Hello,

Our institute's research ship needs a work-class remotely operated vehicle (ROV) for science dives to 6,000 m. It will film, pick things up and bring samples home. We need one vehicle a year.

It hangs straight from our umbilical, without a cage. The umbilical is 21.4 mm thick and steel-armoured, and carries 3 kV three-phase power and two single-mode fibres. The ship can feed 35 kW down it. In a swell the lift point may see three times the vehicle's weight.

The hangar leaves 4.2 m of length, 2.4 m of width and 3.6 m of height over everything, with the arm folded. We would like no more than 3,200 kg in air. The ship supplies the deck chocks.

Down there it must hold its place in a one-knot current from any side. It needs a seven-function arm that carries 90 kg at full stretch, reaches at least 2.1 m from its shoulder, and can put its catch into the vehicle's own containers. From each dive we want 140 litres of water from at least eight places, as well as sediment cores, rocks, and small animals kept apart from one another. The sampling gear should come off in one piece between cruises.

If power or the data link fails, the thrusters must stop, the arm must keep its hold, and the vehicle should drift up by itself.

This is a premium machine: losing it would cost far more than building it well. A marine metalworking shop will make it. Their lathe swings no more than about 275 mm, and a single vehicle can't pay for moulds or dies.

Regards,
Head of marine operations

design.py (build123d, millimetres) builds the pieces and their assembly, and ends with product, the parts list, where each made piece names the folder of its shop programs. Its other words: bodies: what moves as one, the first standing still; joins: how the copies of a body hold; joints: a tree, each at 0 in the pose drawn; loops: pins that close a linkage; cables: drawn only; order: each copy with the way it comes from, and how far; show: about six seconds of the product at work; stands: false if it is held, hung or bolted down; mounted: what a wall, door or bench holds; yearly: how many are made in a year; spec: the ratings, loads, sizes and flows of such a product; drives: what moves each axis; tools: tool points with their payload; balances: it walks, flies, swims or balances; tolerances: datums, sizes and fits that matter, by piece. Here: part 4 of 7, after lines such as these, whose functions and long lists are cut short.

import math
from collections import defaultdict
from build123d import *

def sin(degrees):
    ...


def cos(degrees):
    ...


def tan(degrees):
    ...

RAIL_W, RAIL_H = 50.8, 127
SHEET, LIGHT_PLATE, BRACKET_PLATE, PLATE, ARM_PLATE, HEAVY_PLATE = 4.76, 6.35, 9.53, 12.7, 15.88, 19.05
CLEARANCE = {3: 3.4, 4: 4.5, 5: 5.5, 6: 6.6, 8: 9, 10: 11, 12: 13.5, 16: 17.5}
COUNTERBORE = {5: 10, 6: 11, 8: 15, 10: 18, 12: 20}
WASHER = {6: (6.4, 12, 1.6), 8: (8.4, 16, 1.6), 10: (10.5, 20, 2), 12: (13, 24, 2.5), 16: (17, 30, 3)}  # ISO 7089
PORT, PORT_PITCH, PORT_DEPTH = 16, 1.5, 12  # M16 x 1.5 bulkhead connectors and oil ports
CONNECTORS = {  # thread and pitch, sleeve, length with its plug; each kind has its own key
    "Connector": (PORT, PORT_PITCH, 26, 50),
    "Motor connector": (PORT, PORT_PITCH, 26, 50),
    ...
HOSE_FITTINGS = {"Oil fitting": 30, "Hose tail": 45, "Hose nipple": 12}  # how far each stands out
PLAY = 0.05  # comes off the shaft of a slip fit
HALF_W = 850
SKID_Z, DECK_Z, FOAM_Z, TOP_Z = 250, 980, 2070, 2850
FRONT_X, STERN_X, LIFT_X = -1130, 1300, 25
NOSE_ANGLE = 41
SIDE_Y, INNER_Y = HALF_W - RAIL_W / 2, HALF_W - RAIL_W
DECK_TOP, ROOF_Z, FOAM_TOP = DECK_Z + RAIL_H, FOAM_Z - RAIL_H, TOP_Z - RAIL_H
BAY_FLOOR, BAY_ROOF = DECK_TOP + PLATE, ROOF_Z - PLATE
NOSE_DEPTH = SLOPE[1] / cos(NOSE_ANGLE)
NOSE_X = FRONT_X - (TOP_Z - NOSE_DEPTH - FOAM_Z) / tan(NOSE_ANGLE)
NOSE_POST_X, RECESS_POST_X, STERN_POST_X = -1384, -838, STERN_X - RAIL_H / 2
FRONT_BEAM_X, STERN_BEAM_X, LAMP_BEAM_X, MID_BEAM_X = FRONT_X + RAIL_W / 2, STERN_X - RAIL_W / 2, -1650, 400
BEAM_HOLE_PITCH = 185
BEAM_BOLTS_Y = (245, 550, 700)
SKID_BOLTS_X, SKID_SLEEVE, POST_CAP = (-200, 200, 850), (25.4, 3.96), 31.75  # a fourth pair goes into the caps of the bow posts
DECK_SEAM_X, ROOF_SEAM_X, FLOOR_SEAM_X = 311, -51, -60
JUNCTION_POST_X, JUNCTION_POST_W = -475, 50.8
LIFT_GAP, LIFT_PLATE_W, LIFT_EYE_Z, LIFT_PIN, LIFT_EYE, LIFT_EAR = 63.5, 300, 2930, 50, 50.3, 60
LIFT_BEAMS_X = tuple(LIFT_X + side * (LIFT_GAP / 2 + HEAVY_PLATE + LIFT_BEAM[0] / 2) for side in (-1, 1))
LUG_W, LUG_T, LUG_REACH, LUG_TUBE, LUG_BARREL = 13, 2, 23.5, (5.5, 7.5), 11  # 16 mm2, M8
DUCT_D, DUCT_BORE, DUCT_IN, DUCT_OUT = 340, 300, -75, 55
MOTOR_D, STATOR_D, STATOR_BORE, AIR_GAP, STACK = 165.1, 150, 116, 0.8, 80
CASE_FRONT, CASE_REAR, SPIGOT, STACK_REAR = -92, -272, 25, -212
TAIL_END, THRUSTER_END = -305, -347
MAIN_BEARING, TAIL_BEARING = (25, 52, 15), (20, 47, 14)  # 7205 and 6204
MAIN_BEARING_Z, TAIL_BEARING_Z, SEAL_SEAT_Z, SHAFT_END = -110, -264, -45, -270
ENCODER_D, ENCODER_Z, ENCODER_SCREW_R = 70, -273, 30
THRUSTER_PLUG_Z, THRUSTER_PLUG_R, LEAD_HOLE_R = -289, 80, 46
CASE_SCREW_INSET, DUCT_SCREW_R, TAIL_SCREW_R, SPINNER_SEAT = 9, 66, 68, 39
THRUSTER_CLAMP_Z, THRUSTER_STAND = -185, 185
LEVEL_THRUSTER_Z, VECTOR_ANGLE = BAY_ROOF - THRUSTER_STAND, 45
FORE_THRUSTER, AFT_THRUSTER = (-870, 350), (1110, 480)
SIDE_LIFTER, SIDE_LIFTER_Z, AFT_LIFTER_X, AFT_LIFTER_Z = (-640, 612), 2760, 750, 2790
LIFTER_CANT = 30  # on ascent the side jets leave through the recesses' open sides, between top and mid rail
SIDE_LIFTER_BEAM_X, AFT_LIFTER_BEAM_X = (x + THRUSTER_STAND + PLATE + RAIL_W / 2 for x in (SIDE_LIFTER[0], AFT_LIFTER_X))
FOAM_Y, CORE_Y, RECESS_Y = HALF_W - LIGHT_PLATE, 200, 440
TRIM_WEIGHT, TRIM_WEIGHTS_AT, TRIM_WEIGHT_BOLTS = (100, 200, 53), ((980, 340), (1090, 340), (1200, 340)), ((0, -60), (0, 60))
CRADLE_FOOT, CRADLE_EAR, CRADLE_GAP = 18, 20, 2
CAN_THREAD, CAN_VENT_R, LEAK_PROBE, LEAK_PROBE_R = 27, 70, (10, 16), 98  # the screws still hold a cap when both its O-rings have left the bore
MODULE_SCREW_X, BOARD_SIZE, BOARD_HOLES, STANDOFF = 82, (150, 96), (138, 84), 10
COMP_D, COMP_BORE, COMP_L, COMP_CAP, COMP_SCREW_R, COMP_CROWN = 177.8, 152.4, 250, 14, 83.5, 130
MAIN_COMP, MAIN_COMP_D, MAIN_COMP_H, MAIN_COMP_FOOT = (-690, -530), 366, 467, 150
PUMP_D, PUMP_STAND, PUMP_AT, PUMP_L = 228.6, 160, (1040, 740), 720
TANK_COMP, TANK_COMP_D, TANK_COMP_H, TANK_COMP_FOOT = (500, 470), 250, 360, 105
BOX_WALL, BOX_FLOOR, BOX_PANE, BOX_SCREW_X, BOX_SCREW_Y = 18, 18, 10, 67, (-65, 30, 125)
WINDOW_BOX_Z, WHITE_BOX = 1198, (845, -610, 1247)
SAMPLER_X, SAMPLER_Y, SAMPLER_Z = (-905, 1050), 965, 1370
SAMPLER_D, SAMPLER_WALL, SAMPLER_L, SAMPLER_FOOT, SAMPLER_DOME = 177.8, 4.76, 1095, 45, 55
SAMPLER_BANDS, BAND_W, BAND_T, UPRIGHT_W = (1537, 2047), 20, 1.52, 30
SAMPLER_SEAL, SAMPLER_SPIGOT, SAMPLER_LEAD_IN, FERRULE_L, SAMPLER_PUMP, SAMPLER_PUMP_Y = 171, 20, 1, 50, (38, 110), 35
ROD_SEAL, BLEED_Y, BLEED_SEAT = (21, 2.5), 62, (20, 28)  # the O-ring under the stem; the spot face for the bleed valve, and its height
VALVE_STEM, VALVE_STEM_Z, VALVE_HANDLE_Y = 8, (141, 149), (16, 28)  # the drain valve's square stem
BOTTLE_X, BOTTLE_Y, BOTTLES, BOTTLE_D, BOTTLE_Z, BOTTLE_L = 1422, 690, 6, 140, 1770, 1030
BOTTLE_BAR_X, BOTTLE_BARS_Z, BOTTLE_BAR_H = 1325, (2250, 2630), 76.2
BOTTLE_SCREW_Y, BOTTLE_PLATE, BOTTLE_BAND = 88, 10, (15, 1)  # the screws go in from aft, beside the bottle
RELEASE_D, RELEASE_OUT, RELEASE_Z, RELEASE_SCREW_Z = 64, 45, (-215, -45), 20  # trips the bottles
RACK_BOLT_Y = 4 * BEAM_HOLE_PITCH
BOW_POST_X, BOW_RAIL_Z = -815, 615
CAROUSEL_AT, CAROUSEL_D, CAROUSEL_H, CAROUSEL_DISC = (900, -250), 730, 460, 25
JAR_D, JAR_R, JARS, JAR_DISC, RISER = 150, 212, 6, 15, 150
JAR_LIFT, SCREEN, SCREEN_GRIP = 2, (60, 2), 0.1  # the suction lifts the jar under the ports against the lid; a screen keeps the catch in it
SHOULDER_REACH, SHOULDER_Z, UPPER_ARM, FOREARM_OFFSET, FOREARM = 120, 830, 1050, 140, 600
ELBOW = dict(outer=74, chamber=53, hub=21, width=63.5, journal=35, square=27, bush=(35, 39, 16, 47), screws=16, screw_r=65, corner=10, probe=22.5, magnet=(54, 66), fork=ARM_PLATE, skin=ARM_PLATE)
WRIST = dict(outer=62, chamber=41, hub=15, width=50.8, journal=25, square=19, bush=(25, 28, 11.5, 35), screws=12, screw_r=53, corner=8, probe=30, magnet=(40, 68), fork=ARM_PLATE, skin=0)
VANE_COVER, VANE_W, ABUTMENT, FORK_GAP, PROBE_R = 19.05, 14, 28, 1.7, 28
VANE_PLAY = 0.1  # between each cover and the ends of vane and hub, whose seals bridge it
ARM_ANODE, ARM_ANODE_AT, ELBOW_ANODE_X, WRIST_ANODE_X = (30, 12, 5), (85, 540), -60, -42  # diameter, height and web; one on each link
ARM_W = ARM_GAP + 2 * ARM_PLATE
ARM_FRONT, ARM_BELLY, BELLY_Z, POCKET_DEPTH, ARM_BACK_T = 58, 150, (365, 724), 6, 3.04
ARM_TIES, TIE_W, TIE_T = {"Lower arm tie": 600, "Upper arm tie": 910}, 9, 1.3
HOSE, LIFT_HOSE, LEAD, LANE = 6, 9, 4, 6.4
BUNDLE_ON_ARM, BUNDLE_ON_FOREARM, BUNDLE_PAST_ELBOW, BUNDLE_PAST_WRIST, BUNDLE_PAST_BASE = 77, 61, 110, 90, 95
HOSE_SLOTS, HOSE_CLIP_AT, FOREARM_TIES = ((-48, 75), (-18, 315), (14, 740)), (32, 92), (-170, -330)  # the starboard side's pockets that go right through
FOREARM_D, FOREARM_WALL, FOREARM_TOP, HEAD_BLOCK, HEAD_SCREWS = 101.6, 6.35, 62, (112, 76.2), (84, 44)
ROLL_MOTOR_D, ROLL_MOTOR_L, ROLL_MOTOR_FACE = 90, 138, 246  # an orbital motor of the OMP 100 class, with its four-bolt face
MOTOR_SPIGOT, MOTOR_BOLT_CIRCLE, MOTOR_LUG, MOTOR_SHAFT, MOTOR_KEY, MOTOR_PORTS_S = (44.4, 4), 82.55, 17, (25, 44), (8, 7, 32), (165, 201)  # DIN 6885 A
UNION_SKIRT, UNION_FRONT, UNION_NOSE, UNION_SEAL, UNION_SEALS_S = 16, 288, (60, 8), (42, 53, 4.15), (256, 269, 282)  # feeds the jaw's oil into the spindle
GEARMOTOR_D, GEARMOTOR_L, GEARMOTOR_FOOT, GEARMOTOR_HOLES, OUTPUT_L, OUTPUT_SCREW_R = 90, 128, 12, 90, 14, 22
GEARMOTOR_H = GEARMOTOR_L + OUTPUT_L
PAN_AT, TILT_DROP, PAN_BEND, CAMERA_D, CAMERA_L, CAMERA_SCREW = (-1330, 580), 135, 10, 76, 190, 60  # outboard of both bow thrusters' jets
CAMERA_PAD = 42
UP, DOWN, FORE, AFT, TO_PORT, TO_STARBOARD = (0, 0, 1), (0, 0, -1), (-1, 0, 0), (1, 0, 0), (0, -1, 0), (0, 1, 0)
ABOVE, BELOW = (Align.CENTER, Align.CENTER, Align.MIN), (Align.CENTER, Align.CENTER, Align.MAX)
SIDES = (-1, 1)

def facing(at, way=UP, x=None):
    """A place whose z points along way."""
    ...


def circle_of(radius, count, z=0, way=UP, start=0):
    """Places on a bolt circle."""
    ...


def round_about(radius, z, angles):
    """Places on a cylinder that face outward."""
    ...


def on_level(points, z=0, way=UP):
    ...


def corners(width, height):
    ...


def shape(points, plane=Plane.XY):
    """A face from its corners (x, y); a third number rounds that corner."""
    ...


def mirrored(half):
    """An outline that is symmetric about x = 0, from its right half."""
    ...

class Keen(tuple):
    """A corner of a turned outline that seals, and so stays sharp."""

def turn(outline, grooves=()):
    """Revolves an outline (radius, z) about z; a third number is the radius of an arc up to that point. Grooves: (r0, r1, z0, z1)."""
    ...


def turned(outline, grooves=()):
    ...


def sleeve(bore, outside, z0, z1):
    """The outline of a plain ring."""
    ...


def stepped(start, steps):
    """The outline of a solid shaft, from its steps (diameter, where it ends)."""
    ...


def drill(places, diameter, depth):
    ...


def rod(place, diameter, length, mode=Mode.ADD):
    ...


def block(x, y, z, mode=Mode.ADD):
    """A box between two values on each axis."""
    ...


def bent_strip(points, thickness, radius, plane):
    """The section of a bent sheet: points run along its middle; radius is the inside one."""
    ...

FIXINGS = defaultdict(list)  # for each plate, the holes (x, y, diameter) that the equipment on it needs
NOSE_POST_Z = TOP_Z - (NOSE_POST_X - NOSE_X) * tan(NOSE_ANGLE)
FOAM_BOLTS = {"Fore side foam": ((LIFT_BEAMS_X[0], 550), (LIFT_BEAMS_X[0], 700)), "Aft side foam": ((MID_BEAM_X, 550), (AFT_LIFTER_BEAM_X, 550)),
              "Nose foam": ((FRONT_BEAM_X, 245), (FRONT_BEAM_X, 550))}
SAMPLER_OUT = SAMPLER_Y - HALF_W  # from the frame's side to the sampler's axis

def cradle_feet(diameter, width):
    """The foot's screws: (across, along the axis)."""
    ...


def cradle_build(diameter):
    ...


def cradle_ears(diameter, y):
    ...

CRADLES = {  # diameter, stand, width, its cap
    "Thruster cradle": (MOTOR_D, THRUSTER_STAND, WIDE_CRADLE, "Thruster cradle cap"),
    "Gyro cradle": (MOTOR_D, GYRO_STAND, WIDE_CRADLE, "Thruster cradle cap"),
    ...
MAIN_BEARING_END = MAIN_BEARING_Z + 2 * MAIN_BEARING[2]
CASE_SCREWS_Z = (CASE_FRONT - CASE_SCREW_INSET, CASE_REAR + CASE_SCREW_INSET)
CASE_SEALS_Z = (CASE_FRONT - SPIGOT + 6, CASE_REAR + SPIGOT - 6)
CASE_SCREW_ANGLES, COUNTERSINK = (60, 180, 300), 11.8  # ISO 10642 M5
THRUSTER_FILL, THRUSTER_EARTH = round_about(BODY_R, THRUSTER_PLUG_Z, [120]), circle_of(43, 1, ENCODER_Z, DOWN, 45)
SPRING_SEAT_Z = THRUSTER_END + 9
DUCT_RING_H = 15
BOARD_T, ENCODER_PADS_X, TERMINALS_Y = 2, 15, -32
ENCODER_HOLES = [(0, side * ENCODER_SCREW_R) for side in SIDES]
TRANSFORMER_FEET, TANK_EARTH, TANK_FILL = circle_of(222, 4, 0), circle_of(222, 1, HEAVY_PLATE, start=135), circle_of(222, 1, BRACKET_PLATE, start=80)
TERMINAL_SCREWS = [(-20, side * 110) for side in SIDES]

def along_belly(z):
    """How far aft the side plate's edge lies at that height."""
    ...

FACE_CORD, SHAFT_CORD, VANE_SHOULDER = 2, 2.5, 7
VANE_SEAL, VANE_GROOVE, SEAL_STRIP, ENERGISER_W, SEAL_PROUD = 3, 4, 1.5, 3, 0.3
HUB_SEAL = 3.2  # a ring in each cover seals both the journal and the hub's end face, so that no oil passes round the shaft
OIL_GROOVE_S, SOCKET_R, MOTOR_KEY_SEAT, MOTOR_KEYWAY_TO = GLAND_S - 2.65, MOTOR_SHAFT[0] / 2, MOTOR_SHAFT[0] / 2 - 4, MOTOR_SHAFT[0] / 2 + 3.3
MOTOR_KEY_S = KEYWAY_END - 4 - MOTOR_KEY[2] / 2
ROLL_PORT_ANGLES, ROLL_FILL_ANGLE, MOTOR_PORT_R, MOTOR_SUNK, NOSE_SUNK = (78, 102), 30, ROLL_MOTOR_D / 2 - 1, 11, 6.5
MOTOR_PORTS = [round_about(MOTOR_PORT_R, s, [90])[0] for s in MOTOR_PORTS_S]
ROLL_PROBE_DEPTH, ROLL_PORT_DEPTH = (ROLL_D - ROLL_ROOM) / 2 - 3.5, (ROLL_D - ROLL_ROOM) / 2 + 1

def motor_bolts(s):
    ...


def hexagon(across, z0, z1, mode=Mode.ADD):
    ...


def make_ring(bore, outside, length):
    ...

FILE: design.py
def make_hub_seal(size):
    return turned([Keen(corner) for corner in sleeve(size["journal"] - 2 * SEAL_PROUD, 2 * size["hub"], -VANE_PLAY - SEAL_PROUD, HUB_SEAL)])


def make_vent_valve():
    with BuildPart() as valve:
        turn([(0, -PORT_DEPTH), (PORT / 2, -PORT_DEPTH), (PORT / 2, 0), (10, 0), (10, 26), (0, 26)])
        hexagon(22, 0, 8)
    return valve.part


def make_relief_valve():
    with BuildPart() as valve:
        turn([(0, -PORT_DEPTH), (PORT / 2, -PORT_DEPTH), (PORT / 2, 0), (10, 0), (10, 18), (0, 18)])
        hexagon(22, 0, 8)
        drill([Pos(0, 0, 18)], 6, 5)  # takes the vacuum and bleed tool
    return valve.part


def make_leak_probe():
    return turned(stepped(-6, ((4, 0), LEAK_PROBE)))


SAMPLER_PUMP_SOCKETS = [round_about(SAMPLER_PUMP[0] / 2, z, [270])[0] for z in (55, 90)]


def make_sampler_pump():
    diameter, length = SAMPLER_PUMP
    with BuildPart() as pump:
        turn([(0, -PORT_DEPTH), (PORT / 2, -PORT_DEPTH), (PORT / 2, 0), (12, 0), (12, 22), (diameter / 2, 30), (diameter / 2, length), (7, length), (7, length + 14), (0, length + 14)])
        for at in SAMPLER_PUMP_SOCKETS:
            socket(at)
    return pump.part


def make_oil_fitting():
    with BuildPart() as fitting:
        turn([(3, -PORT_DEPTH), (PORT / 2, -PORT_DEPTH), (PORT / 2, 0), (9, 0), (9, 16), (7, 16), *((r, HOSE_FITTINGS["Oil fitting"]) for r in (7, 3))])
        hexagon(24, 0, 10)
        rod(Pos(0, 0, 0), 6, 10, Mode.SUBTRACT)
    return fitting.part


def make_hose_tail():
    with BuildPart() as tail:
        turn([(9, -20), (12, -20), (12, 0), (12.5, 0), *((r, HOSE_FITTINGS["Hose tail"]) for r in (12.5, 9))])
        hexagon(32, 0, 10)
        rod(Pos(0, 0, 0), 18, 10, Mode.SUBTRACT)
    return tail.part


def make_hose_nipple():
    with BuildPart() as nipple:
        turn([(0, -7), (5, -7), (5, 0), (4.5, 0), *((r, HOSE_FITTINGS["Hose nipple"]) for r in (4.5, 0))])
        hexagon(12, 0, 5)
    return nipple.part


def make_fill_valve():
    with BuildPart() as valve:
        turn([(0, -7), (5, -7), (5, 0), (5.5, 0), (5.5, 14), (0, 14)])
        hexagon(13, 0, 5)
    return valve.part


def make_jar_screen():
    with BuildPart() as screen:
        with BuildSketch():
            Circle(SCREEN[0] / 2)
            with Locations(*[(4 * (i + j / 2), 4 * j * sin(60)) for i in range(-3, 4) for j in range(-3, 4) if abs(i + j) <= 3]):
                Circle(1.5, mode=Mode.SUBTRACT)
        extrude(amount=SCREEN[1])
    return screen.part


def make_trim_weight():
    with BuildPart() as weight:
        foot_flange(*TRIM_WEIGHT, TRIM_WEIGHT_BOLTS, 10)
    return weight.part


def make_drain_valve():
    with BuildPart() as valve:
        turn([(0, -PORT_DEPTH), (PORT / 2, -PORT_DEPTH), (PORT / 2, 0), (12, 0), (12, 22), (8, 22), (8, 110), (16, 110), (16, 175), (6, 175), (6, 300), (0, 300)])
        block((-VALVE_STEM / 2, VALVE_STEM / 2), (0, VALVE_HANDLE_Y[1]), VALVE_STEM_Z)
        rod(facing((0, VALVE_HANDLE_Y[1], sum(VALVE_STEM_Z) / 2), (0, 1, 0)), 14, 3)
    return valve.part


def make_valve_handle():
    with BuildPart() as handle:
        block((-12, 12), VALVE_HANDLE_Y, (112, 178))
        block((-VALVE_STEM / 2, VALVE_STEM / 2), VALVE_HANDLE_Y, VALVE_STEM_Z, Mode.SUBTRACT)
    return handle.part


def socket(at):
    rod(at * Pos(0, 0, -8), 18, 28)


def socket_end(at):
    return at * Pos(0, 0, 20)


def foot_flange(length, width, thickness, holes, size):
    with BuildSketch() as flange:
        RectangleRounded(length, width, 8)
    extrude(flange.sketch, amount=thickness)
    drill(on_level(holes, thickness), CLEARANCE[size], thickness)


GEARMOTOR_SOCKETS = round_about(GEARMOTOR_D / 2, 45, (90, 270))


def make_gearmotor_case():
    with BuildPart() as case:
        foot_flange(GEARMOTOR_HOLES + 22, GEARMOTOR_HOLES + 22, GEARMOTOR_FOOT, corners(GEARMOTOR_HOLES, GEARMOTOR_HOLES), 8)
        turn([(0, GEARMOTOR_FOOT), (GEARMOTOR_D / 2, GEARMOTOR_FOOT), (GEARMOTOR_D / 2, GEARMOTOR_L - 10), (34, GEARMOTOR_L - 1), (15.05, GEARMOTOR_L - 1), (15.05, GEARMOTOR_L - 30), (0, GEARMOTOR_L - 30)])
        for at in GEARMOTOR_SOCKETS:
            socket(at)
    return case.part


def make_gearmotor_output():
    with BuildPart() as output:
        turn([(0, GEARMOTOR_L - 30), (15, GEARMOTOR_L - 30), (15, GEARMOTOR_L), (30, GEARMOTOR_L), (30, GEARMOTOR_H), (0, GEARMOTOR_H)])
        drill(circle_of(OUTPUT_SCREW_R, 4, GEARMOTOR_H, start=45), 6, OUTPUT_L)
    return output.part


CAMERA_ELBOW = 22  # a right-angle plug, so that the cable passes under the pan bracket
CAMERA_SOCKET = facing((CAMERA_L / 2 + CAMERA_ELBOW / 2, -CAMERA_ELBOW / 2, 0), TO_PORT)


def make_zoom_camera():
    """Looks along -x; its pad lies toward +y."""
    with BuildPart() as camera:
        rod(facing((CAMERA_L / 2, 0, 0), FORE), CAMERA_D, CAMERA_L - 20)
        rod(facing((20 - CAMERA_L / 2, 0, 0), FORE), CAMERA_D + 6, 20)
        drill([facing((-CAMERA_L / 2, 0, 0), FORE)], CAMERA_D - 16, 6)
        block((-CAMERA_SCREW - 12, CAMERA_SCREW + 12), (25, CAMERA_PAD), (-15, 15))
        drill([facing((side * CAMERA_SCREW, CAMERA_PAD, 0), TO_STARBOARD) for side in SIDES], 6, 14)
        block((CAMERA_L / 2, CAMERA_L / 2 + CAMERA_ELBOW), *[(-CAMERA_ELBOW / 2, CAMERA_ELBOW / 2)] * 2)
        socket(CAMERA_SOCKET)
    return camera.part


SWIVELS = {"Nose lamp": (95, 110, 160, 55), "Bow lamp": (95, 110, 75, 30), "Bow camera": (70, 150, 110, 15), "Stern camera": (90, 130, 270, 80)}  # diameter, length, stem, lean from the stem


def swivel_head(name):
    _, _, stem, lean = SWIVELS[name]
    return Pos(0, 0, stem) * Rot(0, lean, 0)


def swivel_sockets(name):
    diameter, length, _, _ = SWIVELS[name]
    return [swivel_head(name) * facing((0, side * diameter / 2, -length / 6), (0, side, 0)) for side in SIDES]


def make_swivel_unit(name):
    """A lamp or camera on a swivel stem, whose foot is tapped M12."""
    diameter, length, stem, _ = SWIVELS[name]
    with BuildPart() as unit:
        rod(Pos(0, 0, 0), 36, stem)
        rod(swivel_head(name) * Pos(0, 0, -length / 3), diameter, length - 20)
        rod(swivel_head(name) * Pos(0, 0, 2 * length / 3 - 20), diameter + 10, 20)
        drill([swivel_head(name) * Pos(0, 0, 2 * length / 3)], diameter - 14, 5)
        drill([facing((0, 0, 0), DOWN)], 12, 28)
        for at in swivel_sockets(name):
            socket(at)
    return unit.part


POSTS = {  # upright instruments on a foot with two screws: outline, height of the socket
    "Scanning sonar": ([(0, 10), (42, 10), (42, 120), (48, 124), (48, 150), (0, 190, -50)], 45),
    "Altimeter": ([(0, 10), (42, 10), (42, 400), (32, 420), (32, 480), (0, 480)], 50),
}
LYING = {"Strobe": (80, 170, 70), "Acoustic beacon": (104, 340, 62), "Water probe": (52, 420, 175)}  # diameter, length, height of the axis
INSTRUMENT_SCREWS = [(side * 66, 0) for side in SIDES]


def instrument_sockets(name):
    if name in POSTS:
        return round_about(42, POSTS[name][1], (90, 270))
    _, length, height = LYING[name]
    return [facing((0, length / 2, height), TO_STARBOARD)]


def make_instrument(name):
    with BuildPart() as unit:
        foot_flange(160, 90, 10, INSTRUMENT_SCREWS, 8)
        if name in POSTS:
            turn(POSTS[name][0])
        else:
            diameter, length, height = LYING[name]
            extrude(shape(mirrored([(48, 10), (diameter / 3, height)]), Plane.XZ), amount=25, both=True)
            rod(facing((0, length / 2, height), TO_PORT), diameter, length - 40)
            rod(facing((0, 40 - length / 2, height), TO_PORT), 0.7 * diameter, 40)
        for at in instrument_sockets(name):
            socket(at)
    return unit.part


DOPPLER_SCREWS, DOPPLER_SOCKET = corners(180, 180), facing((0, 0, 170))


def make_doppler_log():
    with BuildPart() as log:
        foot_flange(210, 210, 12, DOPPLER_SCREWS, 8)
        turn([(0, -45), (60, -45), (90, -25), (90, 60), (70, 70), (70, 170), (0, 170)])
        socket(DOPPLER_SOCKET)
    return log.part


GYRO_SOCKET = facing((0, 0, -220), DOWN)


def make_gyro():
    with BuildPart() as gyro:
        turn([(0, -220), (MOTOR_D / 2, -220), (MOTOR_D / 2, -14), (66, 0), (30, 0), (30, 12), (0, 12)])
        socket(GYRO_SOCKET)
    return gyro.part


PUMP_SOCKETS = [facing((x, y, -PUMP_L), DOWN) for x, y in ((0, -60), (-70, 10), (70, 10), (0, 70), (55, -50))]  # power, pressure, return, make-up oil, the motor's oil


def make_pump_unit():
    r = PUMP_D / 2
    with BuildPart() as unit:
        turn([(0, -PUMP_L), (r, -PUMP_L), (r, -250), (r - 25, -240), (r - 25, -200), (r, -190), (r, -30), (r - 30, 0), (0, 0)])
        for at in PUMP_SOCKETS:
            socket(at)
    return unit.part


SUCTION_SOCKETS = [facing((0, -50, -330), DOWN), facing((0, 25, -350), DOWN)]  # power, inlet


def make_suction_pump():
    with BuildPart() as pump:
        turn([(0, -350), (22, -350), (22, -330), (COMP_D / 2, -330), (COMP_D / 2, -20), (70, 0), (25, 0), (25, 14), (0, 14)])
        rod(facing((0, 25, -330), DOWN), 46, 40)
        socket(SUCTION_SOCKETS[0])
    return pump.part


MAIN_COMP_SCREWS, MAIN_COMP_SOCKETS = corners(2 * MAIN_COMP_FOOT, 2 * MAIN_COMP_FOOT), round_about(MAIN_COMP_D / 2, 70, (20, 0, 70))  # make-up oil, the wrist's drain, level sensor


def make_main_compensator():
    r = MAIN_COMP_D / 2
    with BuildPart() as unit:
        foot_flange(2 * MAIN_COMP_FOOT + 40, 2 * MAIN_COMP_FOOT + 40, 18, MAIN_COMP_SCREWS, 10)
        turn([(0, 18), (r, 18), (r, 215), (r - 6, 215), (r - 6, 270), (50, MAIN_COMP_H - 20, -190), (50, MAIN_COMP_H), (0, MAIN_COMP_H)])
        for at in MAIN_COMP_SOCKETS:
            socket(at)
    return unit.part


TANK_COMP_SCREWS, TANK_COMP_SOCKETS = corners(2 * TANK_COMP_FOOT, 2 * TANK_COMP_FOOT), round_about(TANK_COMP_D / 2, 70, (200, 270))  # oil, level sensor


def make_tank_compensator():
    r = TANK_COMP_D / 2
    with BuildPart() as unit:
        foot_flange(2 * TANK_COMP_FOOT + 40, 2 * TANK_COMP_FOOT + 40, 18, TANK_COMP_SCREWS, 10)
        turn([(0, 18), (r, 18), (r, 170), (r - 6, 170), (r - 6, 240), (35, TANK_COMP_H - 20, -130), (35, TANK_COMP_H), (0, TANK_COMP_H)])
        for at in TANK_COMP_SOCKETS:
            socket(at)
    return unit.part


VALVE_PACK, VALVE_PACK_AT = (420, 300, 300), (-60, -100)
VALVE_PACK_SCREWS = corners(VALVE_PACK[0] - 60, VALVE_PACK[1] + 40)
VALVE_PORTS = [facing((-VALVE_PACK[0] / 2, 36 * (k - 3), z), FORE) for z in (250, 190, 130) for k in range(7)]  # 14 hoses and 7 sensor leads
VALVE_SUPPLY = [facing((x, -VALVE_PACK[1] / 2, 150), TO_PORT) for x in (-90, -30, 30, 90, 150)]  # pressure, return, control, case oil, the tank's oil level


def make_valve_pack():
    with BuildPart() as pack:
        foot_flange(VALVE_PACK[0], VALVE_PACK[1] + 80, 18, VALVE_PACK_SCREWS, 10)
        with BuildSketch(Plane.XY.offset(18)):
            RectangleRounded(*VALVE_PACK[:2], 16)
        extrude(amount=VALVE_PACK[2] - 18)
        for at in (*VALVE_PORTS, *VALVE_SUPPLY):
            socket(at)
    return pack.part


TRANSFORMER_H = 255


def make_transformer():
    """Three toroids on a base plate, with the rectifier on top."""
    with BuildPart() as unit:
        rod(Pos(0, 0, 0), 470, 6)
        drill([Pos(0, 0, 6) * at for at in TRANSFORMER_FEET], CLEARANCE[8], 6)
        drill(TANK_EARTH, 18, HEAVY_PLATE)
        rod(Pos(0, 0, 6), 300, TRANSFORMER_H - 30)
        for k in range(3):
            rod(Pos(0, 0, 8 + 76 * k), 410, 70)
        block((-90, 90), (-60, 60), (TRANSFORMER_H - 24, TRANSFORMER_H))
    return unit.part


MODULE_H = {"Twin motor drive": 80, "Contactor": 70, "Fibre multiplexer": 55, "Converter": 45}


def make_module(name):
    with BuildPart() as module:
        foot_flange(2 * MODULE_SCREW_X + 14, 70, 4, [(side * MODULE_SCREW_X, 0) for side in SIDES], 4)
        block((-74, 74), (-46, 46), (0, MODULE_H[name] - 10))
        block((-60, 60), (-40, -24), (MODULE_H[name] - 10, MODULE_H[name]))  # terminals
    return module.part


def make_terminal_rail():
    with BuildPart() as rail:
        block((-12, 12), (-120, 120), (0, 3))
        drill(on_level([(0, y) for _, y in TERMINAL_SCREWS], 3), CLEARANCE[3], 3)
        with Locations((0, 0, 3)):
            with GridLocations(1, 16, 1, 12):
                Box(46, 14, 36, align=ABOVE)
    return rail.part


def make_standoff():
    with BuildPart() as standoff:
        hexagon(5.5, 0, STANDOFF)
        rod(Pos(0, 0, -4), 3, 4)
        drill(on_level([(0, 0)], STANDOFF), 3, 7)
    return standoff.part


def make_earth_lug():
    bore, tube = LUG_TUBE
    with BuildPart() as lug:
        rod(Pos(0, 0, 0), LUG_W, LUG_T)
        block((0, LUG_REACH - LUG_BARREL + 1), (-tube / 2, tube / 2), (0, LUG_T))
        rod(facing((LUG_REACH, 0, tube / 2 + 0.2), FORE), tube, LUG_BARREL)
        drill([facing((LUG_REACH, 0, tube / 2 + 0.2), AFT)], bore, LUG_BARREL - 2)
        drill([Pos(0, 0, LUG_T)], WASHER[8][0], LUG_T)
    return lug.part


def make_anode():
    with BuildPart() as anode:
        turn([(5.5, 0), (45, 0), (36, 26), (11, 26), (11, 18), (5.5, 18)])
    return anode.part


BOTTLE_FEET = [facing((BOTTLE_BAR_X - BOTTLE_X, 0, z - BOTTLE_Z), FORE) for z in BOTTLE_BARS_Z]
BOTTLE_SCREWS = [facing((at.position.X + BOTTLE_PLATE, side * BOTTLE_SCREW_Y, at.position.Z), AFT) for at in BOTTLE_FEET for side in SIDES]


def make_bottle_band():
    """Clamps the bottle to its lower mount."""
    (width, thickness), z = BOTTLE_BAND, BOTTLE_BARS_Z[0] - BOTTLE_Z
    return turned([Keen(corner) for corner in sleeve(BOTTLE_D, BOTTLE_D + 2 * thickness, z, z + width)])


def make_water_bottle():
    """A Niskin bottle, cocked: the upper stopper leans back on its cord."""
    r = BOTTLE_D / 2
    with BuildPart() as bottle:
        turn([(r - 22, 0), (r - 6, 0), (r, 8), (r, BOTTLE_L - 110), (r + 4, BOTTLE_L - 110), (r + 4, BOTTLE_L - 8), (r - 6, BOTTLE_L), (r - 22, BOTTLE_L),
              (r - 6, BOTTLE_L - 30), (r - 6, 30)])
        for at in BOTTLE_FEET:
            z = at.position.Z
            block((at.position.X, 8 - r), (-25, 25), (z - 35, z + 35))
            block((at.position.X, at.position.X + BOTTLE_PLATE), (-BOTTLE_SCREW_Y - 12, BOTTLE_SCREW_Y + 12), (z - 20, z + 20))
        drill(BOTTLE_SCREWS, CLEARANCE[8], BOTTLE_PLATE)
        add(make_bottle_band(), mode=Mode.SUBTRACT)
        stopper = Pos(r - 36, 0, BOTTLE_L + 26) * Rot(0, 50, 0)
        rod(stopper, 100, 22)
        rod(stopper, 24, 75)
        rod(Pos(r - 34, 0, -14) * Rot(0, 15, 0), 80, 18)
        rod(Pos(r - 34, 0, -65) * Rot(0, 15, 0), 22, 55)
        rod(round_about(r - 4, 70, [-60])[0], 22, 50)  # drain cock
        rod(round_about(r - 4, BOTTLE_L - 170, [0])[0], 16, 55)  # air vent
        rod(Pos(r + 42, 0, BOTTLE_L - 290), 14, 130)  # handle
    return bottle.part


RELEASE_SCREWS, RELEASE_SOCKET = [facing((BOTTLE_PLATE - RELEASE_OUT, 0, side * RELEASE_SCREW_Z), AFT) for side in SIDES], facing((0, 0, RELEASE_Z[0]), DOWN)


def make_bottle_release():
    with BuildPart() as release:
        turn(sleeve(0, RELEASE_D, *RELEASE_Z))
        block((-RELEASE_OUT, -20), (-20, 20), (RELEASE_Z[1] - 60, RELEASE_Z[1] - 10))
        block((-RELEASE_OUT, BOTTLE_PLATE - RELEASE_OUT), (-20, 20), (RELEASE_Z[1] - 10, RELEASE_SCREW_Z + 14))
        drill(RELEASE_SCREWS, CLEARANCE[8], BOTTLE_PLATE)
        socket(RELEASE_SOCKET)
    return release.part


def make_sample_jar():
    """Hangs by its collar in the disc, whose top is z = 0."""
    r, below = JAR_D / 2, RISER + GEARMOTOR_H + JAR_DISC - 14
    top = CAROUSEL_H - RISER - GEARMOTOR_H - JAR_DISC - JAR_LIFT
    return turned([(0, -below), (r, -below), (r, 0), (r + 8, 0), (r + 8, 10), (r, 10), (r, top), (r - 5, top), (r - 5, 8 - below), (0, 8 - below)])


def ram_eye(size, x, way):
    with Locations(Location((x, 0, 0), (90, 0, 0))):
        Cylinder(size["eye"] / 2, size["eye_w"])
    block((x, x + way * (size["eye"] / 2 + 6)), (-size["eye_w"] / 2, size["eye_w"] / 2), (-0.32 * size["eye"], 0.32 * size["eye"]))
    drill([facing((x, size["eye_w"] / 2, 0), TO_STARBOARD)], size["pin"] + 0.1, size["eye_w"])


def ram_ports(size):
    neck = size["eye"] / 2 + 5
    return [facing((x, 0, size["tube"] / 2 + 10)) for x in (neck + 22, size["closed"] - neck - 60, neck + 70)]  # head end, rod end, transducer


def make_ram_barrel(size):
    """The rear pin lies along y, the rod points to +x and the ports face +z."""
    neck = size["eye"] / 2 + 5
    front = size["closed"] - neck - 12
    with BuildPart() as barrel:
        rod(facing((neck, 0, 0), AFT), size["tube"], front - neck)
        for at in ram_ports(size):
            rod(at * Pos(0, 0, -20), 20, 20)
        rod(facing((neck + 18, 0, 0), AFT), size["bore"], size["stroke"] + 36, Mode.SUBTRACT)
        rod(facing((neck + 18, 0, 0), AFT), size["rod"] + 0.1, front, Mode.SUBTRACT)
        ram_eye(size, 0, 1)
    return barrel.part


def make_ram_rod(size):
    neck = size["eye"] / 2 + 5
    with BuildPart() as ram:
        rod(facing((neck + 18, 0, 0), AFT), size["bore"] - 0.1, 36)
        rod(facing((neck + 18, 0, 0), AFT), size["rod"], size["closed"] - 2 * neck - 18)
        ram_eye(size, size["closed"], -1)
    return ram.part


MOTOR_NOSE = ROLL_MOTOR_FACE + MOTOR_SPIGOT[1]
MOTOR_HEEL, MOTOR_COLLAR = MOTOR_NOSE - 60, (42, MOTOR_NOSE - 15)  # the shaft's wide part, which runs in the case


def make_roll_motor_case():
    """From the rear: end cover, gear set, and the body with the ports."""
    r, rear, journal = ROLL_MOTOR_D / 2, ROLL_MOTOR_FACE - ROLL_MOTOR_L, 17.5 + PLAY
    with BuildPart() as case:
        turn([(0, rear), (r - 4, rear), (r - 4, rear + 14), (r, rear + 14), (r, ROLL_MOTOR_FACE), (MOTOR_SPIGOT[0] / 2, ROLL_MOTOR_FACE), (MOTOR_SPIGOT[0] / 2, MOTOR_NOSE),
              (journal, MOTOR_NOSE), (journal, MOTOR_COLLAR[1] + 0.1), (MOTOR_COLLAR[0] / 2 + PLAY, MOTOR_COLLAR[1] + 0.1), (MOTOR_COLLAR[0] / 2 + PLAY, MOTOR_HEEL - 0.1), (0, MOTOR_HEEL - 0.1)])
        for at in motor_bolts(ROLL_MOTOR_FACE):
            rod(at * Pos(0, 0, 0.5 - UNION_SKIRT), MOTOR_LUG, UNION_SKIRT - 0.5)
        block((-r, r), (MOTOR_PORT_R, r), (MOTOR_PORTS_S[0] - 14, MOTOR_PORTS_S[1] + 14), Mode.SUBTRACT)
        drill(motor_bolts(ROLL_MOTOR_FACE), 10, 15.5)
        drill(MOTOR_PORTS, 10, 9)
    return case.part


def motor_key(height, mode=Mode.ADD):
    with BuildSketch(Plane.YZ.offset(MOTOR_KEY_SEAT)) as outline:
        with Locations((0, MOTOR_KEY_S)):
            SlotOverall(MOTOR_KEY[2], MOTOR_KEY[0], rotation=90)
    extrude(outline.sketch, amount=height, mode=mode)


def make_roll_motor_output():
    with BuildPart() as output:
        turn(stepped(MOTOR_HEEL, (MOTOR_COLLAR, (35, MOTOR_NOSE), (MOTOR_SHAFT[0] - 0.02, ROLL_MOTOR_FACE + MOTOR_SHAFT[1]))))
        motor_key(MOTOR_KEY[1], Mode.SUBTRACT)
    return output.part


def make_motor_key():
    with BuildPart() as key:
        motor_key(MOTOR_KEY[1])
    return key.part


def make_union_seal():
    bore, outside, width = UNION_SEAL
    return turned([Keen(corner) for corner in sleeve(bore - 2 * SEAL_PROUD, outside + SEAL_PROUD, 0.1 - width / 2, width / 2 - 0.1)])


def make_arm_anode():
    diameter, height, web = ARM_ANODE
    return turned([(CLEARANCE[6] / 2, 0), (diameter / 2, 0), (diameter / 2 - 2, height), (COUNTERBORE[6] / 2, height), (COUNTERBORE[6] / 2, web), (CLEARANCE[6] / 2, web)])


PROBES = {"Elbow": ELBOW["outer"] - PROBE_R, "Wrist": WRIST["outer"] - PROBE_R, "Roll": ROLL_PROBE_DEPTH}  # how deep each lies in its hole


def make_angle_probe(name):
    return turned(sleeve(0, 8, -PROBES[name], 4))


def make_magnet_ring(size):
    return make_ring(*size["magnet"], size["skin"] + 1.2)


def cable_tie(section, lock):
    """A strap round that section, which lies across z; lock: the place on the section's edge where its head sits."""
    with BuildPart() as tie:
        with BuildSketch():
            offset(section, amount=TIE_T)
            add(section, mode=Mode.SUBTRACT)
        extrude(amount=TIE_W / 2, both=True)
        with Locations(lock * Pos(0, 0, TIE_T / 2)):
            Box(7, TIE_W + 3, 5, align=ABOVE)
    return tie.part


def over_bundle(lanes, out):
    """The outer corners of the bundle, which is that many lanes wide."""
    return [(x * LANE, out + 1.6 * LANE) for x in (lanes - 2, -2)]


def make_hose_tie():
    """Round forearm and bundle; x is aft and y to starboard."""
    with BuildSketch() as section:
        Circle(FOREARM_D / 2)
        add(shape([(0, 0), *over_bundle(4, BUNDLE_ON_FOREARM)]))
        make_hull()
    return cable_tie(section.sketch, facing((FOREARM_D / 2, 0, 0), AFT, TO_STARBOARD))


def make_arm_tie(name):
    """Round upper arm and bundle; x is aft and y to starboard."""
    y, half = ARM_TIES[name], ARM_W / 2
    front, back = ARM_FRONT + (ELBOW["outer"] - ARM_FRONT) * (y + TIE_W) / UPPER_ARM, along_belly(y - TIE_W)
    outline = [(-front, -half), (back, -half), (back, half), *over_bundle(4 + (y < HOSE_SLOTS[-1][1]), BUNDLE_ON_ARM), (-front, half)]
    return cable_tie(shape(outline), facing((back, half - 10, 0), AFT, TO_STARBOARD))


def make_rail_tie(slot_edge, rail_edge):
    """Through a slot and round the rail's edge, at those heights above its middle; x is to starboard and y up."""
    outline = [(-RAIL_W / 2, slot_edge), (RAIL_W / 2, slot_edge), (RAIL_W / 2, rail_edge), (-RAIL_W / 2, rail_edge)]
    return cable_tie(shape(outline), facing((-RAIL_W / 2, (slot_edge + rail_edge) / 2, 0), FORE, TO_STARBOARD))


CLIP_T, CLIP_W = 2, 15


def make_hose_clip():
    """About its screw; z is to starboard and the bundle lies toward -x."""
    x, top = -HOSE_CLIP_AT[0], BUNDLE_ON_ARM - ARM_W / 2 + 2.5 * LANE
    near, far = x + 3 * LANE + CLIP_T, x - 2 * LANE - LIFT_HOSE - 2 * CLIP_T
    with BuildPart() as clip:
        extrude(bent_strip([(8, CLIP_T / 2), (near, CLIP_T / 2), (near, top), (far, top), (far, 0)], CLIP_T, 2, Plane.XZ), amount=CLIP_W / 2, both=True)
        drill(on_level([(0, 0)], CLIP_T), CLEARANCE[6], CLIP_T)
    return clip.part


O_RINGS = {"Case O-ring": (145, 3), "Can O-ring": (213, 4), "Sampler O-ring": (164, 4), "Quiver O-ring": (75, 3), "Elbow face O-ring": (110, FACE_CORD), "Wrist face O-ring": (86, FACE_CORD),
           "Piston O-ring": (34, SHAFT_CORD), "Rod O-ring": (17.5, SHAFT_CORD), "Nose O-ring": (79.5, FACE_CORD), "Motor O-ring": (44, FACE_CORD), "Union O-ring": (56, FACE_CORD), "Stem O-ring": ROD_SEAL}


# ================================================================ Where each copy goes, and in what order

PLACES, BODIES, JOINS, SOCKETS, CABLES = defaultdict(list), defaultdict(list), [], {}, []
PLATE_SEAMS = {"deck": DECK_SEAM_X, "roof": ROOF_SEAM_X, "floor": FLOOR_SEAM_X}
EARTH = "#9bbf30 plastic"
UPRIGHT, ACROSS, TURNED_OVER = Rot(0, -90, 0), Rot(0, 0, 90), Rot(180, 0, 0)


def point(at):
    return [round(v, 3) for v in at.position]


def heading(at, way=UP):
    """A direction of that place, in the vehicle's axes."""
    return tuple(round(v, 6) for v in (at * Pos(*way)).position - at.position)


def aimed(at, axis, foot):
    """A place with z along the axis and -y toward the foot of its cradle."""
    return facing(at, axis, Vector(axis).cross(Vector(foot)))


def rounded(route, radius):
    """Stations (body, point, way) along corners (body, point), each rounded as widely as its neighbours allow, to that radius.
    A corner that bends with a joint names the bodies on both its sides, or None where it hangs free."""
    points = [Vector(p) for _, p in route]
    ways = [(b - a).normalized() for a, b in zip(points, points[1:])]
    cuts = [0, *(tan(a.get_angle(b) / 2) for a, b in zip(ways, ways[1:])), 0]
    radii = [min(radius, (b - a).length / max(m + n, 1e-3)) for a, b, m, n in zip(points, points[1:], cuts, cuts[1:])]
    stations = [(route[0][0], points[0], ways[0])]
    for k, (body, _) in enumerate(route[1:-1], 1):
        back, (before, after) = cuts[k] * min(radii[k - 1], radii[k]), (body, body) if isinstance(body, str) else body
        stations += [(before, points[k] - ways[k - 1] * back, ways[k - 1]), (after, points[k] + ways[k] * back, ways[k])]
    return [*stations, (route[-1][0], points[-1], ways[-1])]


def cable(diameter, stations, finish="black rubber"):
    held = [station for station in stations if station[0]]
    kept = [held[0], *(b for a, b in zip(held, held[1:]) if (b[1] - a[1]).length > 0.5)]
    CABLES.append({"d": diameter, "finish": finish, "through": [[body, [round(v, 2) for v in at], [round(v, 4) for v in way]] for body, at, way in kept]})


def lay(diameter, route, finish="black rubber"):
    cable(diameter, rounded(route, 12 * diameter), finish)


class Group:
    """Pieces that are built up together. Places and ways are given in the group's own axes."""

    def __init__(self, name, at=Location(), body="frame"):
        self.name, self.at, self.body, self.steps = name, at, body, []

    def copy(self, piece, at, body=None):
        PLACES[piece].append(self.at * at)
        name = f"{piece}-{len(PLACES[piece])}"
        BODIES[body or self.body].append(name)
        return name

    def step(self, names, way, travel):
        """way: where it comes from, or a list of straight moves from its place outward."""
        if isinstance(way, list):
            self.steps.append({"put": names, "path": [heading(self.at, move) for move in way]})
        else:
            self.steps.append({"put": names, "from": heading(self.at, way), "travel": travel})

    def put(self, piece, at=Location(), way=UP, travel=300, body=None, **joins):
        """joins: weld=, glue=, press= and the like, each with a copy or a list of copies."""
        name = self.copy(piece, at, body)
        self.step([name], way, travel)
        JOINS.extend([name, other, kind] for kind, others in joins.items() for other in ([others] if isinstance(others, str) else others))
        return name

    def unit(self, parts, way=UP, travel=300):
        """The parts (piece, place, body) of one bought unit."""
        names = [self.copy(*part) for part in parts]
        self.step(names, way, travel)
        return names

    def bearing(self, name, at, inner_body, outer_body, way=UP):
        return self.unit([(f"{name} inner ring", at, inner_body), (f"{name} outer ring", at, outer_body)], way)

    def each(self, piece, places, travel, body=None, via=()):
        """Small parts, each of which comes in along its own z; via: the moves before that, outward."""
        return [self.put(piece, at, [heading(at, (0, 0, travel)), *via] if via else heading(at), travel, body) for at in places]

    def screws(self, size, length, places, into=None, through=None, body=None, via=(), washer=False):
        """into, through: the plate that gets a tapped or a clearance hole for each."""
        for at in places if into or through else ():
            x, y, _ = (self.at * at).position
            plate = into or through
            if plate in PLATE_SEAMS:
                plate = f"{'Fore' if x < PLATE_SEAMS[plate] else 'Aft'} {plate} plate"
            FIXINGS[plate].append((x, y, size if into else CLEARANCE[size]))
        if washer:
            self.each(f"Washer M{size}", places, 20, body)
            places = [at * Pos(0, 0, WASHER[size][2]) for at in places]
        return self.each(f"Screw M{size}x{length}", places, length + 10, body, via)

    def in_place(self, piece, at, how, body=None, **joins):
        """What is tied, wound or poured where it stays."""
        name = self.copy(piece, at, body)
        self.steps.append({"put": [name], "in_place": how})
        JOINS.extend([name, other, kind] for kind, other in joins.items())
        return name

    def connect(self, name, at, piece="Connector"):
        self.each(piece, [at], 40)
        self.socket(name, at * Pos(0, 0, HOSE_FITTINGS.get(piece) or CONNECTORS[piece][3]))

    def socket(self, name, at, body=None):
        SOCKETS[name] = (body or self.body, self.at * at)

    def wire(self, diameter, *points):
        lay(diameter, [(self.body, (self.at * Pos(*p)).position) for p in points], "red plastic")

    def earth(self, stud, diameter, *points):
        """A screw of its own, and the core that comes to it along those points."""
        self.screws(6, 12, [stud], washer=True)
        lay(diameter, [(self.body, (self.at * Pos(*p)).position) for p in (*points, (stud * Pos(0, 0, WASHER[6][2] + 6)).position)], EARTH)

    def bond(self, name, at, plate=None):
        """An earth stud on bared metal, sealed over; its lug points along x."""
        self.each("Earth lug", [at], 20)
        self.screws(8, 16, [at * Pos(0, 0, LUG_T)], into=plate, washer=True)
        self.socket(f"earth {name}", at * facing((LUG_REACH, 0, LUG_TUBE[1] / 2 + 0.2), AFT))

    def within(self, name, at=Location(), body=None):
        return Group(name, self.at * at, body or self.body)

    def take(self, group, way=UP, travel=300):
        self.steps.append({"group": group.name, "steps": group.steps})
        self.step([f"@{group.name}"], way, travel)


def clamp(group, piece, places, plate, held, way, *cap_way):
    """Bolts cradles to a plate, lays in a group with what each cradle grips of it (or a piece and its place), and closes the caps."""
    diameter, stand, width, cap = CRADLES[piece]
    saddles = []
    for at in places:
        saddles.append(group.put(piece, at, heading(at, TO_STARBOARD), 40))
        group.screws(10, 30, [at * facing((x, CRADLE_FOOT - stand, z), TO_STARBOARD) for x, z in cradle_feet(diameter, width)], into=plate)
    if isinstance(held[0], Group):
        group.take(held[0], way, 1500)
        barrels = held[1:]
    else:
        barrels = [group.put(*held, way, 1500)] * len(places)
    for at, saddle, barrel in zip(places, saddles, barrels):
        group.put(cap, at, [heading(at, (0, diameter / 2 + 10, 0)), *cap_way] if cap_way else heading(at, TO_STARBOARD), 40, clamp=barrel)
        JOINS.append([saddle, barrel, "clamp"])
        screw = cradle_build(diameter)[0]
        group.screws(screw, {8: 35, 10: 40}[screw], [at * ear for ear in cradle_ears(diameter, CRADLE_GAP / 2 + CRADLE_EAR)])

# ---------------------------------------------------------------- The welded main frame


def side_frame(frame, side):
    y, way = side * SIDE_Y, (0, side, 0)
    deck = frame.put("Deck rail", Pos(0, y, DECK_Z + RAIL_H / 2), way)
    front = frame.put("Front post", Pos(FRONT_X + RAIL_H / 2, y, DECK_TOP) * UPRIGHT, way, weld=deck)
    stern = frame.put("Stern post", Pos(STERN_POST_X, y, DECK_Z) * UPRIGHT, way, weld=deck)
    mid = frame.put("Mid rail", Pos(0, y, ROOF_Z + RAIL_H / 2), way, weld=[front, stern])
    uppers = [frame.put("Upper post", Pos(x, y, FOAM_Z) * UPRIGHT, way, weld=foot) for x, foot in ((RECESS_POST_X, mid), (STERN_POST_X, stern))]
    slope = frame.put("Nose slope", Pos(NOSE_X, y, TOP_Z - NOSE_DEPTH / 2) * Rot(0, NOSE_ANGLE, 0), way, weld=mid)
    post = frame.put("Nose post", Pos(NOSE_POST_X, y, NOSE_POST_Z) * UPRIGHT, way, weld=slope)
    for x in (BOW_POST_X, *SKID_BOLTS_X):
        frame.put("Deck sleeve", Pos(x, y, DECK_Z), DOWN, weld=deck)
    nose = frame.put("Nose rail", Pos(0, y, TOP_Z - RAIL_H / 2), way, weld=[slope, post])
    top = frame.put("Top rail", Pos(0, y, TOP_Z - RAIL_H / 2), way, weld=[*uppers, nose])
    frame.put("Gusset", facing((RECESS_POST_X - RAIL_H / 2, HALF_W if side > 0 else -FOAM_Y, FOAM_TOP), TO_PORT, AFT), way, weld=[uppers[0], top])
    return dict(deck=deck, stern=stern, mid=mid, nose=nose, top=top)


def sampler_place(x, side):
    return Pos(x, side * SAMPLER_Y, SAMPLER_Z) * Rot(0, 0, 90 + 90 * side)


WINDOW_BOX_AT = facing((JUNCTION_POST_X - BOX_SCREW_X, -HALF_W - PLATE, WINDOW_BOX_Z), TO_PORT, AFT)
WHITE_BOX_AT = facing(WHITE_BOX, TO_PORT, UP)
BOW_UNITS = (("Bow lamp", "port bow lamp", -RACK_BOLT_Y), ("Bow lamp", "starboard bow lamp", RACK_BOLT_Y), ("Bow camera", "bow camera", 2 * BEAM_HOLE_PITCH))
NOSE_LAMPS_Y = (-BEAM_BOLTS_Y[2], -BEAM_BOLTS_Y[0], BEAM_BOLTS_Y[0], BEAM_BOLTS_Y[2])


def main_frame():
    frame = Group("main frame")
    sides = [side_frame(frame, side) for side in SIDES]

    def beams(piece, stations, z, rail, way):
        ends = lambda x: [s["stern" if x == STERN_BEAM_X and rail != "top" else rail] for s in sides]
        return {x: frame.put(piece, Pos(x, 0, z + RAIL_H / 2) * ACROSS, way, weld=ends(x)) for x in stations}

    deck = beams("Cross beam", (FRONT_BEAM_X, -290, DECK_SEAM_X, 790, STERN_BEAM_X), DECK_Z, "deck", DOWN)
    mid = beams("Cross beam", (FRONT_BEAM_X, SIDE_LIFTER_BEAM_X + 30, AFT_LIFTER_BEAM_X, STERN_BEAM_X), ROOF_Z, "mid", UP) | beams("Lift beam", LIFT_BEAMS_X, ROOF_Z, "mid", UP)
    top = beams("Top beam", (FRONT_BEAM_X, SIDE_LIFTER_BEAM_X, MID_BEAM_X, AFT_LIFTER_BEAM_X, STERN_BEAM_X), FOAM_TOP, "top", UP)
    top |= beams("Lamp beam", [LAMP_BEAM_X], FOAM_TOP, "nose", UP) | beams("Lift beam", LIFT_BEAMS_X, FOAM_TOP, "top", UP)
    for _, _, y in BOW_UNITS:
        frame.put("Short sleeve", facing((FRONT_X, y, ROOF_Z + RAIL_H / 2), AFT), AFT, 60, weld=mid[FRONT_BEAM_X])
    for beam, z in ((mid, ROOF_Z), (top, FOAM_TOP)):
        for side in SIDES:
            frame.put("Rack boss", facing((STERN_X - RAIL_W, side * RACK_BOLT_Y, z + RAIL_H / 2), AFT), AFT, 60, weld=beam[STERN_BEAM_X])
    for y in NOSE_LAMPS_Y:
        frame.put("Long sleeve", Pos(LAMP_BEAM_X, y, FOAM_TOP), weld=top[LAMP_BEAM_X])
    for x, y in ((x, side * y) for bolts in FOAM_BOLTS.values() for x, y in bolts for side in SIDES):
        frame.put("Foam sleeve", Pos(x, y, FOAM_TOP), weld=top[x])
    for x, face in zip(LIFT_BEAMS_X, (LIFT_X - LIFT_GAP / 2 - HEAVY_PLATE, LIFT_X + LIFT_GAP / 2)):
        frame.put("Lift plate", facing((face, 0, ROOF_Z), AFT, TO_STARBOARD), UP, 1200, weld=[mid[x], top[x]])
    for side in SIDES:
        at = facing((SIDE_LIFTER[0] + THRUSTER_STAND + PLATE * (side < 0), side * SIDE_LIFTER[1], SIDE_LIFTER_Z), (side, 0, 0), (0, side, 0))
        frame.put("Side thruster mount", at, [(-20, 0, 0), (0, -70 * side, 0), (0, 0, 500)], weld=top[SIDE_LIFTER_BEAM_X])
    frame.put("Thruster mount", facing((AFT_LIFTER_X + THRUSTER_STAND + PLATE, 0, AFT_LIFTER_Z + THRUSTER_CLAMP_Z), FORE, TO_PORT), UP, 400, weld=top[AFT_LIFTER_BEAM_X])
    frame.put("Fore deck plate", Pos(0, 0, DECK_TOP), FORE, 1500, weld=[beam for x, beam in deck.items() if x <= DECK_SEAM_X])
    aft_deck = frame.put("Aft deck plate", Pos(0, 0, DECK_TOP), AFT, 1500, weld=[beam for x, beam in deck.items() if x >= DECK_SEAM_X])
    frame.put("Fore roof plate", Pos(0, 0, BAY_ROOF), FORE, 1500, weld=[beam for x, beam in mid.items() if x <= ROOF_SEAM_X])
    frame.put("Aft roof plate", Pos(0, 0, BAY_ROOF), AFT, 1500, weld=[beam for x, beam in mid.items() if x >= LIFT_BEAMS_X[0]])
    frame.put("Nose plate", Pos(0, 0, TOP_Z), weld=[top[LAMP_BEAM_X], top[FRONT_BEAM_X]])
    frame.put("Junction stand", WHITE_BOX_AT * Pos(0, 0, -PLATE), TO_PORT, weld=aft_deck)
    frame.put("Junction post", facing((JUNCTION_POST_X, -HALF_W - PLATE / 2, DECK_Z + 12), TO_PORT, UP), TO_PORT, weld=[sides[0]["deck"], sides[0]["mid"]])
    frame.screws(6, 20, [facing((JUNCTION_POST_X, -HALF_W - PLATE, ROOF_Z + RAIL_H / 2), TO_PORT)])
    for side, rails in zip(SIDES, sides):
        for x in SAMPLER_X:
            at, way = sampler_place(x, side), (0, side, 0)
            brackets = [frame.put("Sampler bracket", at * facing((edge, SAMPLER_OUT, 0), FORE, TO_PORT), way, weld=[rails["deck"], rails["mid"]]) for edge in (SAMPLER_D / 2, BRACKET_PLATE - SAMPLER_D / 2)]
            frame.put("Sampler shelf", at * Pos(0, 0, -BRACKET_PLATE), way, weld=brackets)
            for z in SAMPLER_BANDS:
                frame.put("Sampler seat", at * Pos(0, 0, z - SAMPLER_Z - BRACKET_PLATE / 2), way, weld=brackets)
    return frame


# ---------------------------------------------------------------- Thrusters

THRUSTERS = {}  # its name: place, stator, rotor


def thruster(name, at):
    unit, spin = Group(name, at), f"{name} propeller"
    cone = unit.put("Output cone")
    unit.put("Case O-ring", Pos(0, 0, CASE_SEALS_Z[0]), DOWN)
    unit.put("Face seal seat", Pos(0, 0, SEAL_SEAT_Z), DOWN, press=cone)
    spindle = unit.within(f"{name} shaft", body=spin)
    shaft = spindle.put("Thruster shaft")
    spindle.put("Encoder magnet", Pos(0, 0, SHAFT_END), DOWN, glue=shaft)
    for k in range(2):
        inner, _ = spindle.bearing("Thrust bearing", Pos(0, 0, MAIN_BEARING_Z + k * MAIN_BEARING[2]), spin, "frame")
        JOINS.append([inner, shaft, "press"])
    spindle.put("Circlip 25", Pos(0, 0, MAIN_BEARING_END), snap=shaft)
    spindle.put("Face seal head", Pos(0, 0, SEAL_SEAT_Z), press=shaft)
    unit.take(spindle, DOWN)
    unit.put("Bore circlip", Pos(0, 0, MAIN_BEARING_Z - 2), DOWN, snap=cone)
    rotor = unit.put("Rotor", Pos(0, 0, STACK_REAR), DOWN, body=spin, glue=shaft)
    motor = unit.within(f"{name} case")
    case = motor.put("Thruster case")
    stator, *_ = motor.unit([("Stator", Pos(0, 0, STACK_REAR)), ("Winding head", Pos(0, 0, STACK_REAR + STACK)), ("Winding head", facing((0, 0, STACK_REAR), DOWN))])
    JOINS.append([stator, case, "glue"])
    unit.take(motor, DOWN)
    inner, outer = unit.bearing("Tail bearing", Pos(0, 0, TAIL_BEARING_Z), spin, "frame", DOWN)
    JOINS.append([inner, shaft, "press"])
    rear = unit.within(f"{name} tail")
    rear.put("Tail housing", press=outer)
    rear.put("Case O-ring", Pos(0, 0, CASE_SEALS_Z[1]))
    unit.take(rear, DOWN)
    unit.each("Countersunk screw", [p for z in CASE_SCREWS_Z for p in round_about(MOTOR_D / 2 - 0.3, z, CASE_SCREW_ANGLES)], 30)
    unit.put("Encoder board", Pos(0, 0, ENCODER_Z - BOARD_T), DOWN)
    unit.screws(3, 8, on_level(ENCODER_HOLES, ENCODER_Z - BOARD_T, DOWN))
    unit.connect(name, round_about(THRUSTER_PLUG_R, THRUSTER_PLUG_Z, [0])[0], "Motor connector")
    unit.each("Fill valve", THRUSTER_FILL, 30)
    pins, winding, (x, y, _) = THRUSTER_PLUG_R - PORT_DEPTH, STACK_REAR - 5, THRUSTER_EARTH[0].position
    unit.earth(THRUSTER_EARTH[0], 2, (pins, 2, THRUSTER_PLUG_Z - 3), (48, 2, THRUSTER_PLUG_Z - 3), (x, y, THRUSTER_PLUG_Z - 3))
    unit.wire(4, (pins, -2, THRUSTER_PLUG_Z), (LEAD_HOLE_R - 1, -2, THRUSTER_PLUG_Z), (LEAD_HOLE_R - 1, -2, winding), (STATOR_BORE / 2 + 2, -2, winding))
    unit.wire(3, (pins, 2, THRUSTER_PLUG_Z), (ENCODER_PADS_X, 2, THRUSTER_PLUG_Z), (ENCODER_PADS_X, 2, ENCODER_Z - BOARD_T))
    unit.put("Thruster diaphragm", way=DOWN)
    unit.put("Thruster spring", Pos(0, 0, SPRING_SEAT_Z), DOWN)
    unit.put("Tail cap", way=DOWN)
    unit.screws(5, 20, circle_of(TAIL_SCREW_R, 3, TAIL_END - 10, DOWN, 60))
    unit.put("Propeller key", way=AFT, body=spin, press=shaft)
    unit.put("Duct")
    unit.screws(6, 25, circle_of(DUCT_SCREW_R, 3, DUCT_IN + DUCT_RING_H), washer=True)
    unit.put("Propeller", body=spin)
    unit.put("Spinner", body=spin)
    unit.screws(8, 30, [Pos(0, 0, SPINNER_SEAT)], body=spin)
    THRUSTERS[name] = (at, stator, rotor)
    return unit, case


def fit_thrusters(rov):
    for side, word in zip(SIDES, ("port", "starboard")):
        for end, (x, y), way, plug in (("fore", FORE_THRUSTER, -1, 90 + 90 * side), ("aft", AFT_THRUSTER, 1, 90)):
            at = aimed((x, side * y, LEVEL_THRUSTER_Z), (way * cos(VECTOR_ANGLE), -side * sin(VECTOR_ANGLE), 0), UP)
            clamp(rov, "Thruster cradle", [at * Pos(0, 0, THRUSTER_CLAMP_Z)], "roof", thruster(f"{end} {word} thruster", at * Rot(0, 0, plug)), [(0, 0, -130), (way * 900, 0, 0)], (0, 0, -150))
    for side, word in zip(SIDES, ("port", "starboard")):
        at = aimed((SIDE_LIFTER[0], side * SIDE_LIFTER[1], SIDE_LIFTER_Z), (0, -side * sin(LIFTER_CANT), cos(LIFTER_CANT)), AFT)
        lifter = thruster(f"{word} lifter", at * Rot(0, 0, -90))
        clamp(rov, "Thruster cradle", [at * Pos(0, 0, THRUSTER_CLAMP_Z)], None, lifter, [(-55, 0, 0), heading(at, (0, 0, 600))], (0, 0, -350), (150, 0, 0), (0, side * 500, 0))
    at = aimed((AFT_LIFTER_X, 0, AFT_LIFTER_Z), UP, AFT)
    clamp(rov, "Thruster cradle", [at * Pos(0, 0, THRUSTER_CLAMP_Z)], None, thruster("aft lifter", at * Rot(0, 0, 45)), [(-100, 0, 0), (0, 0, 600)], (0, -320, 0), (0, 0, 500))
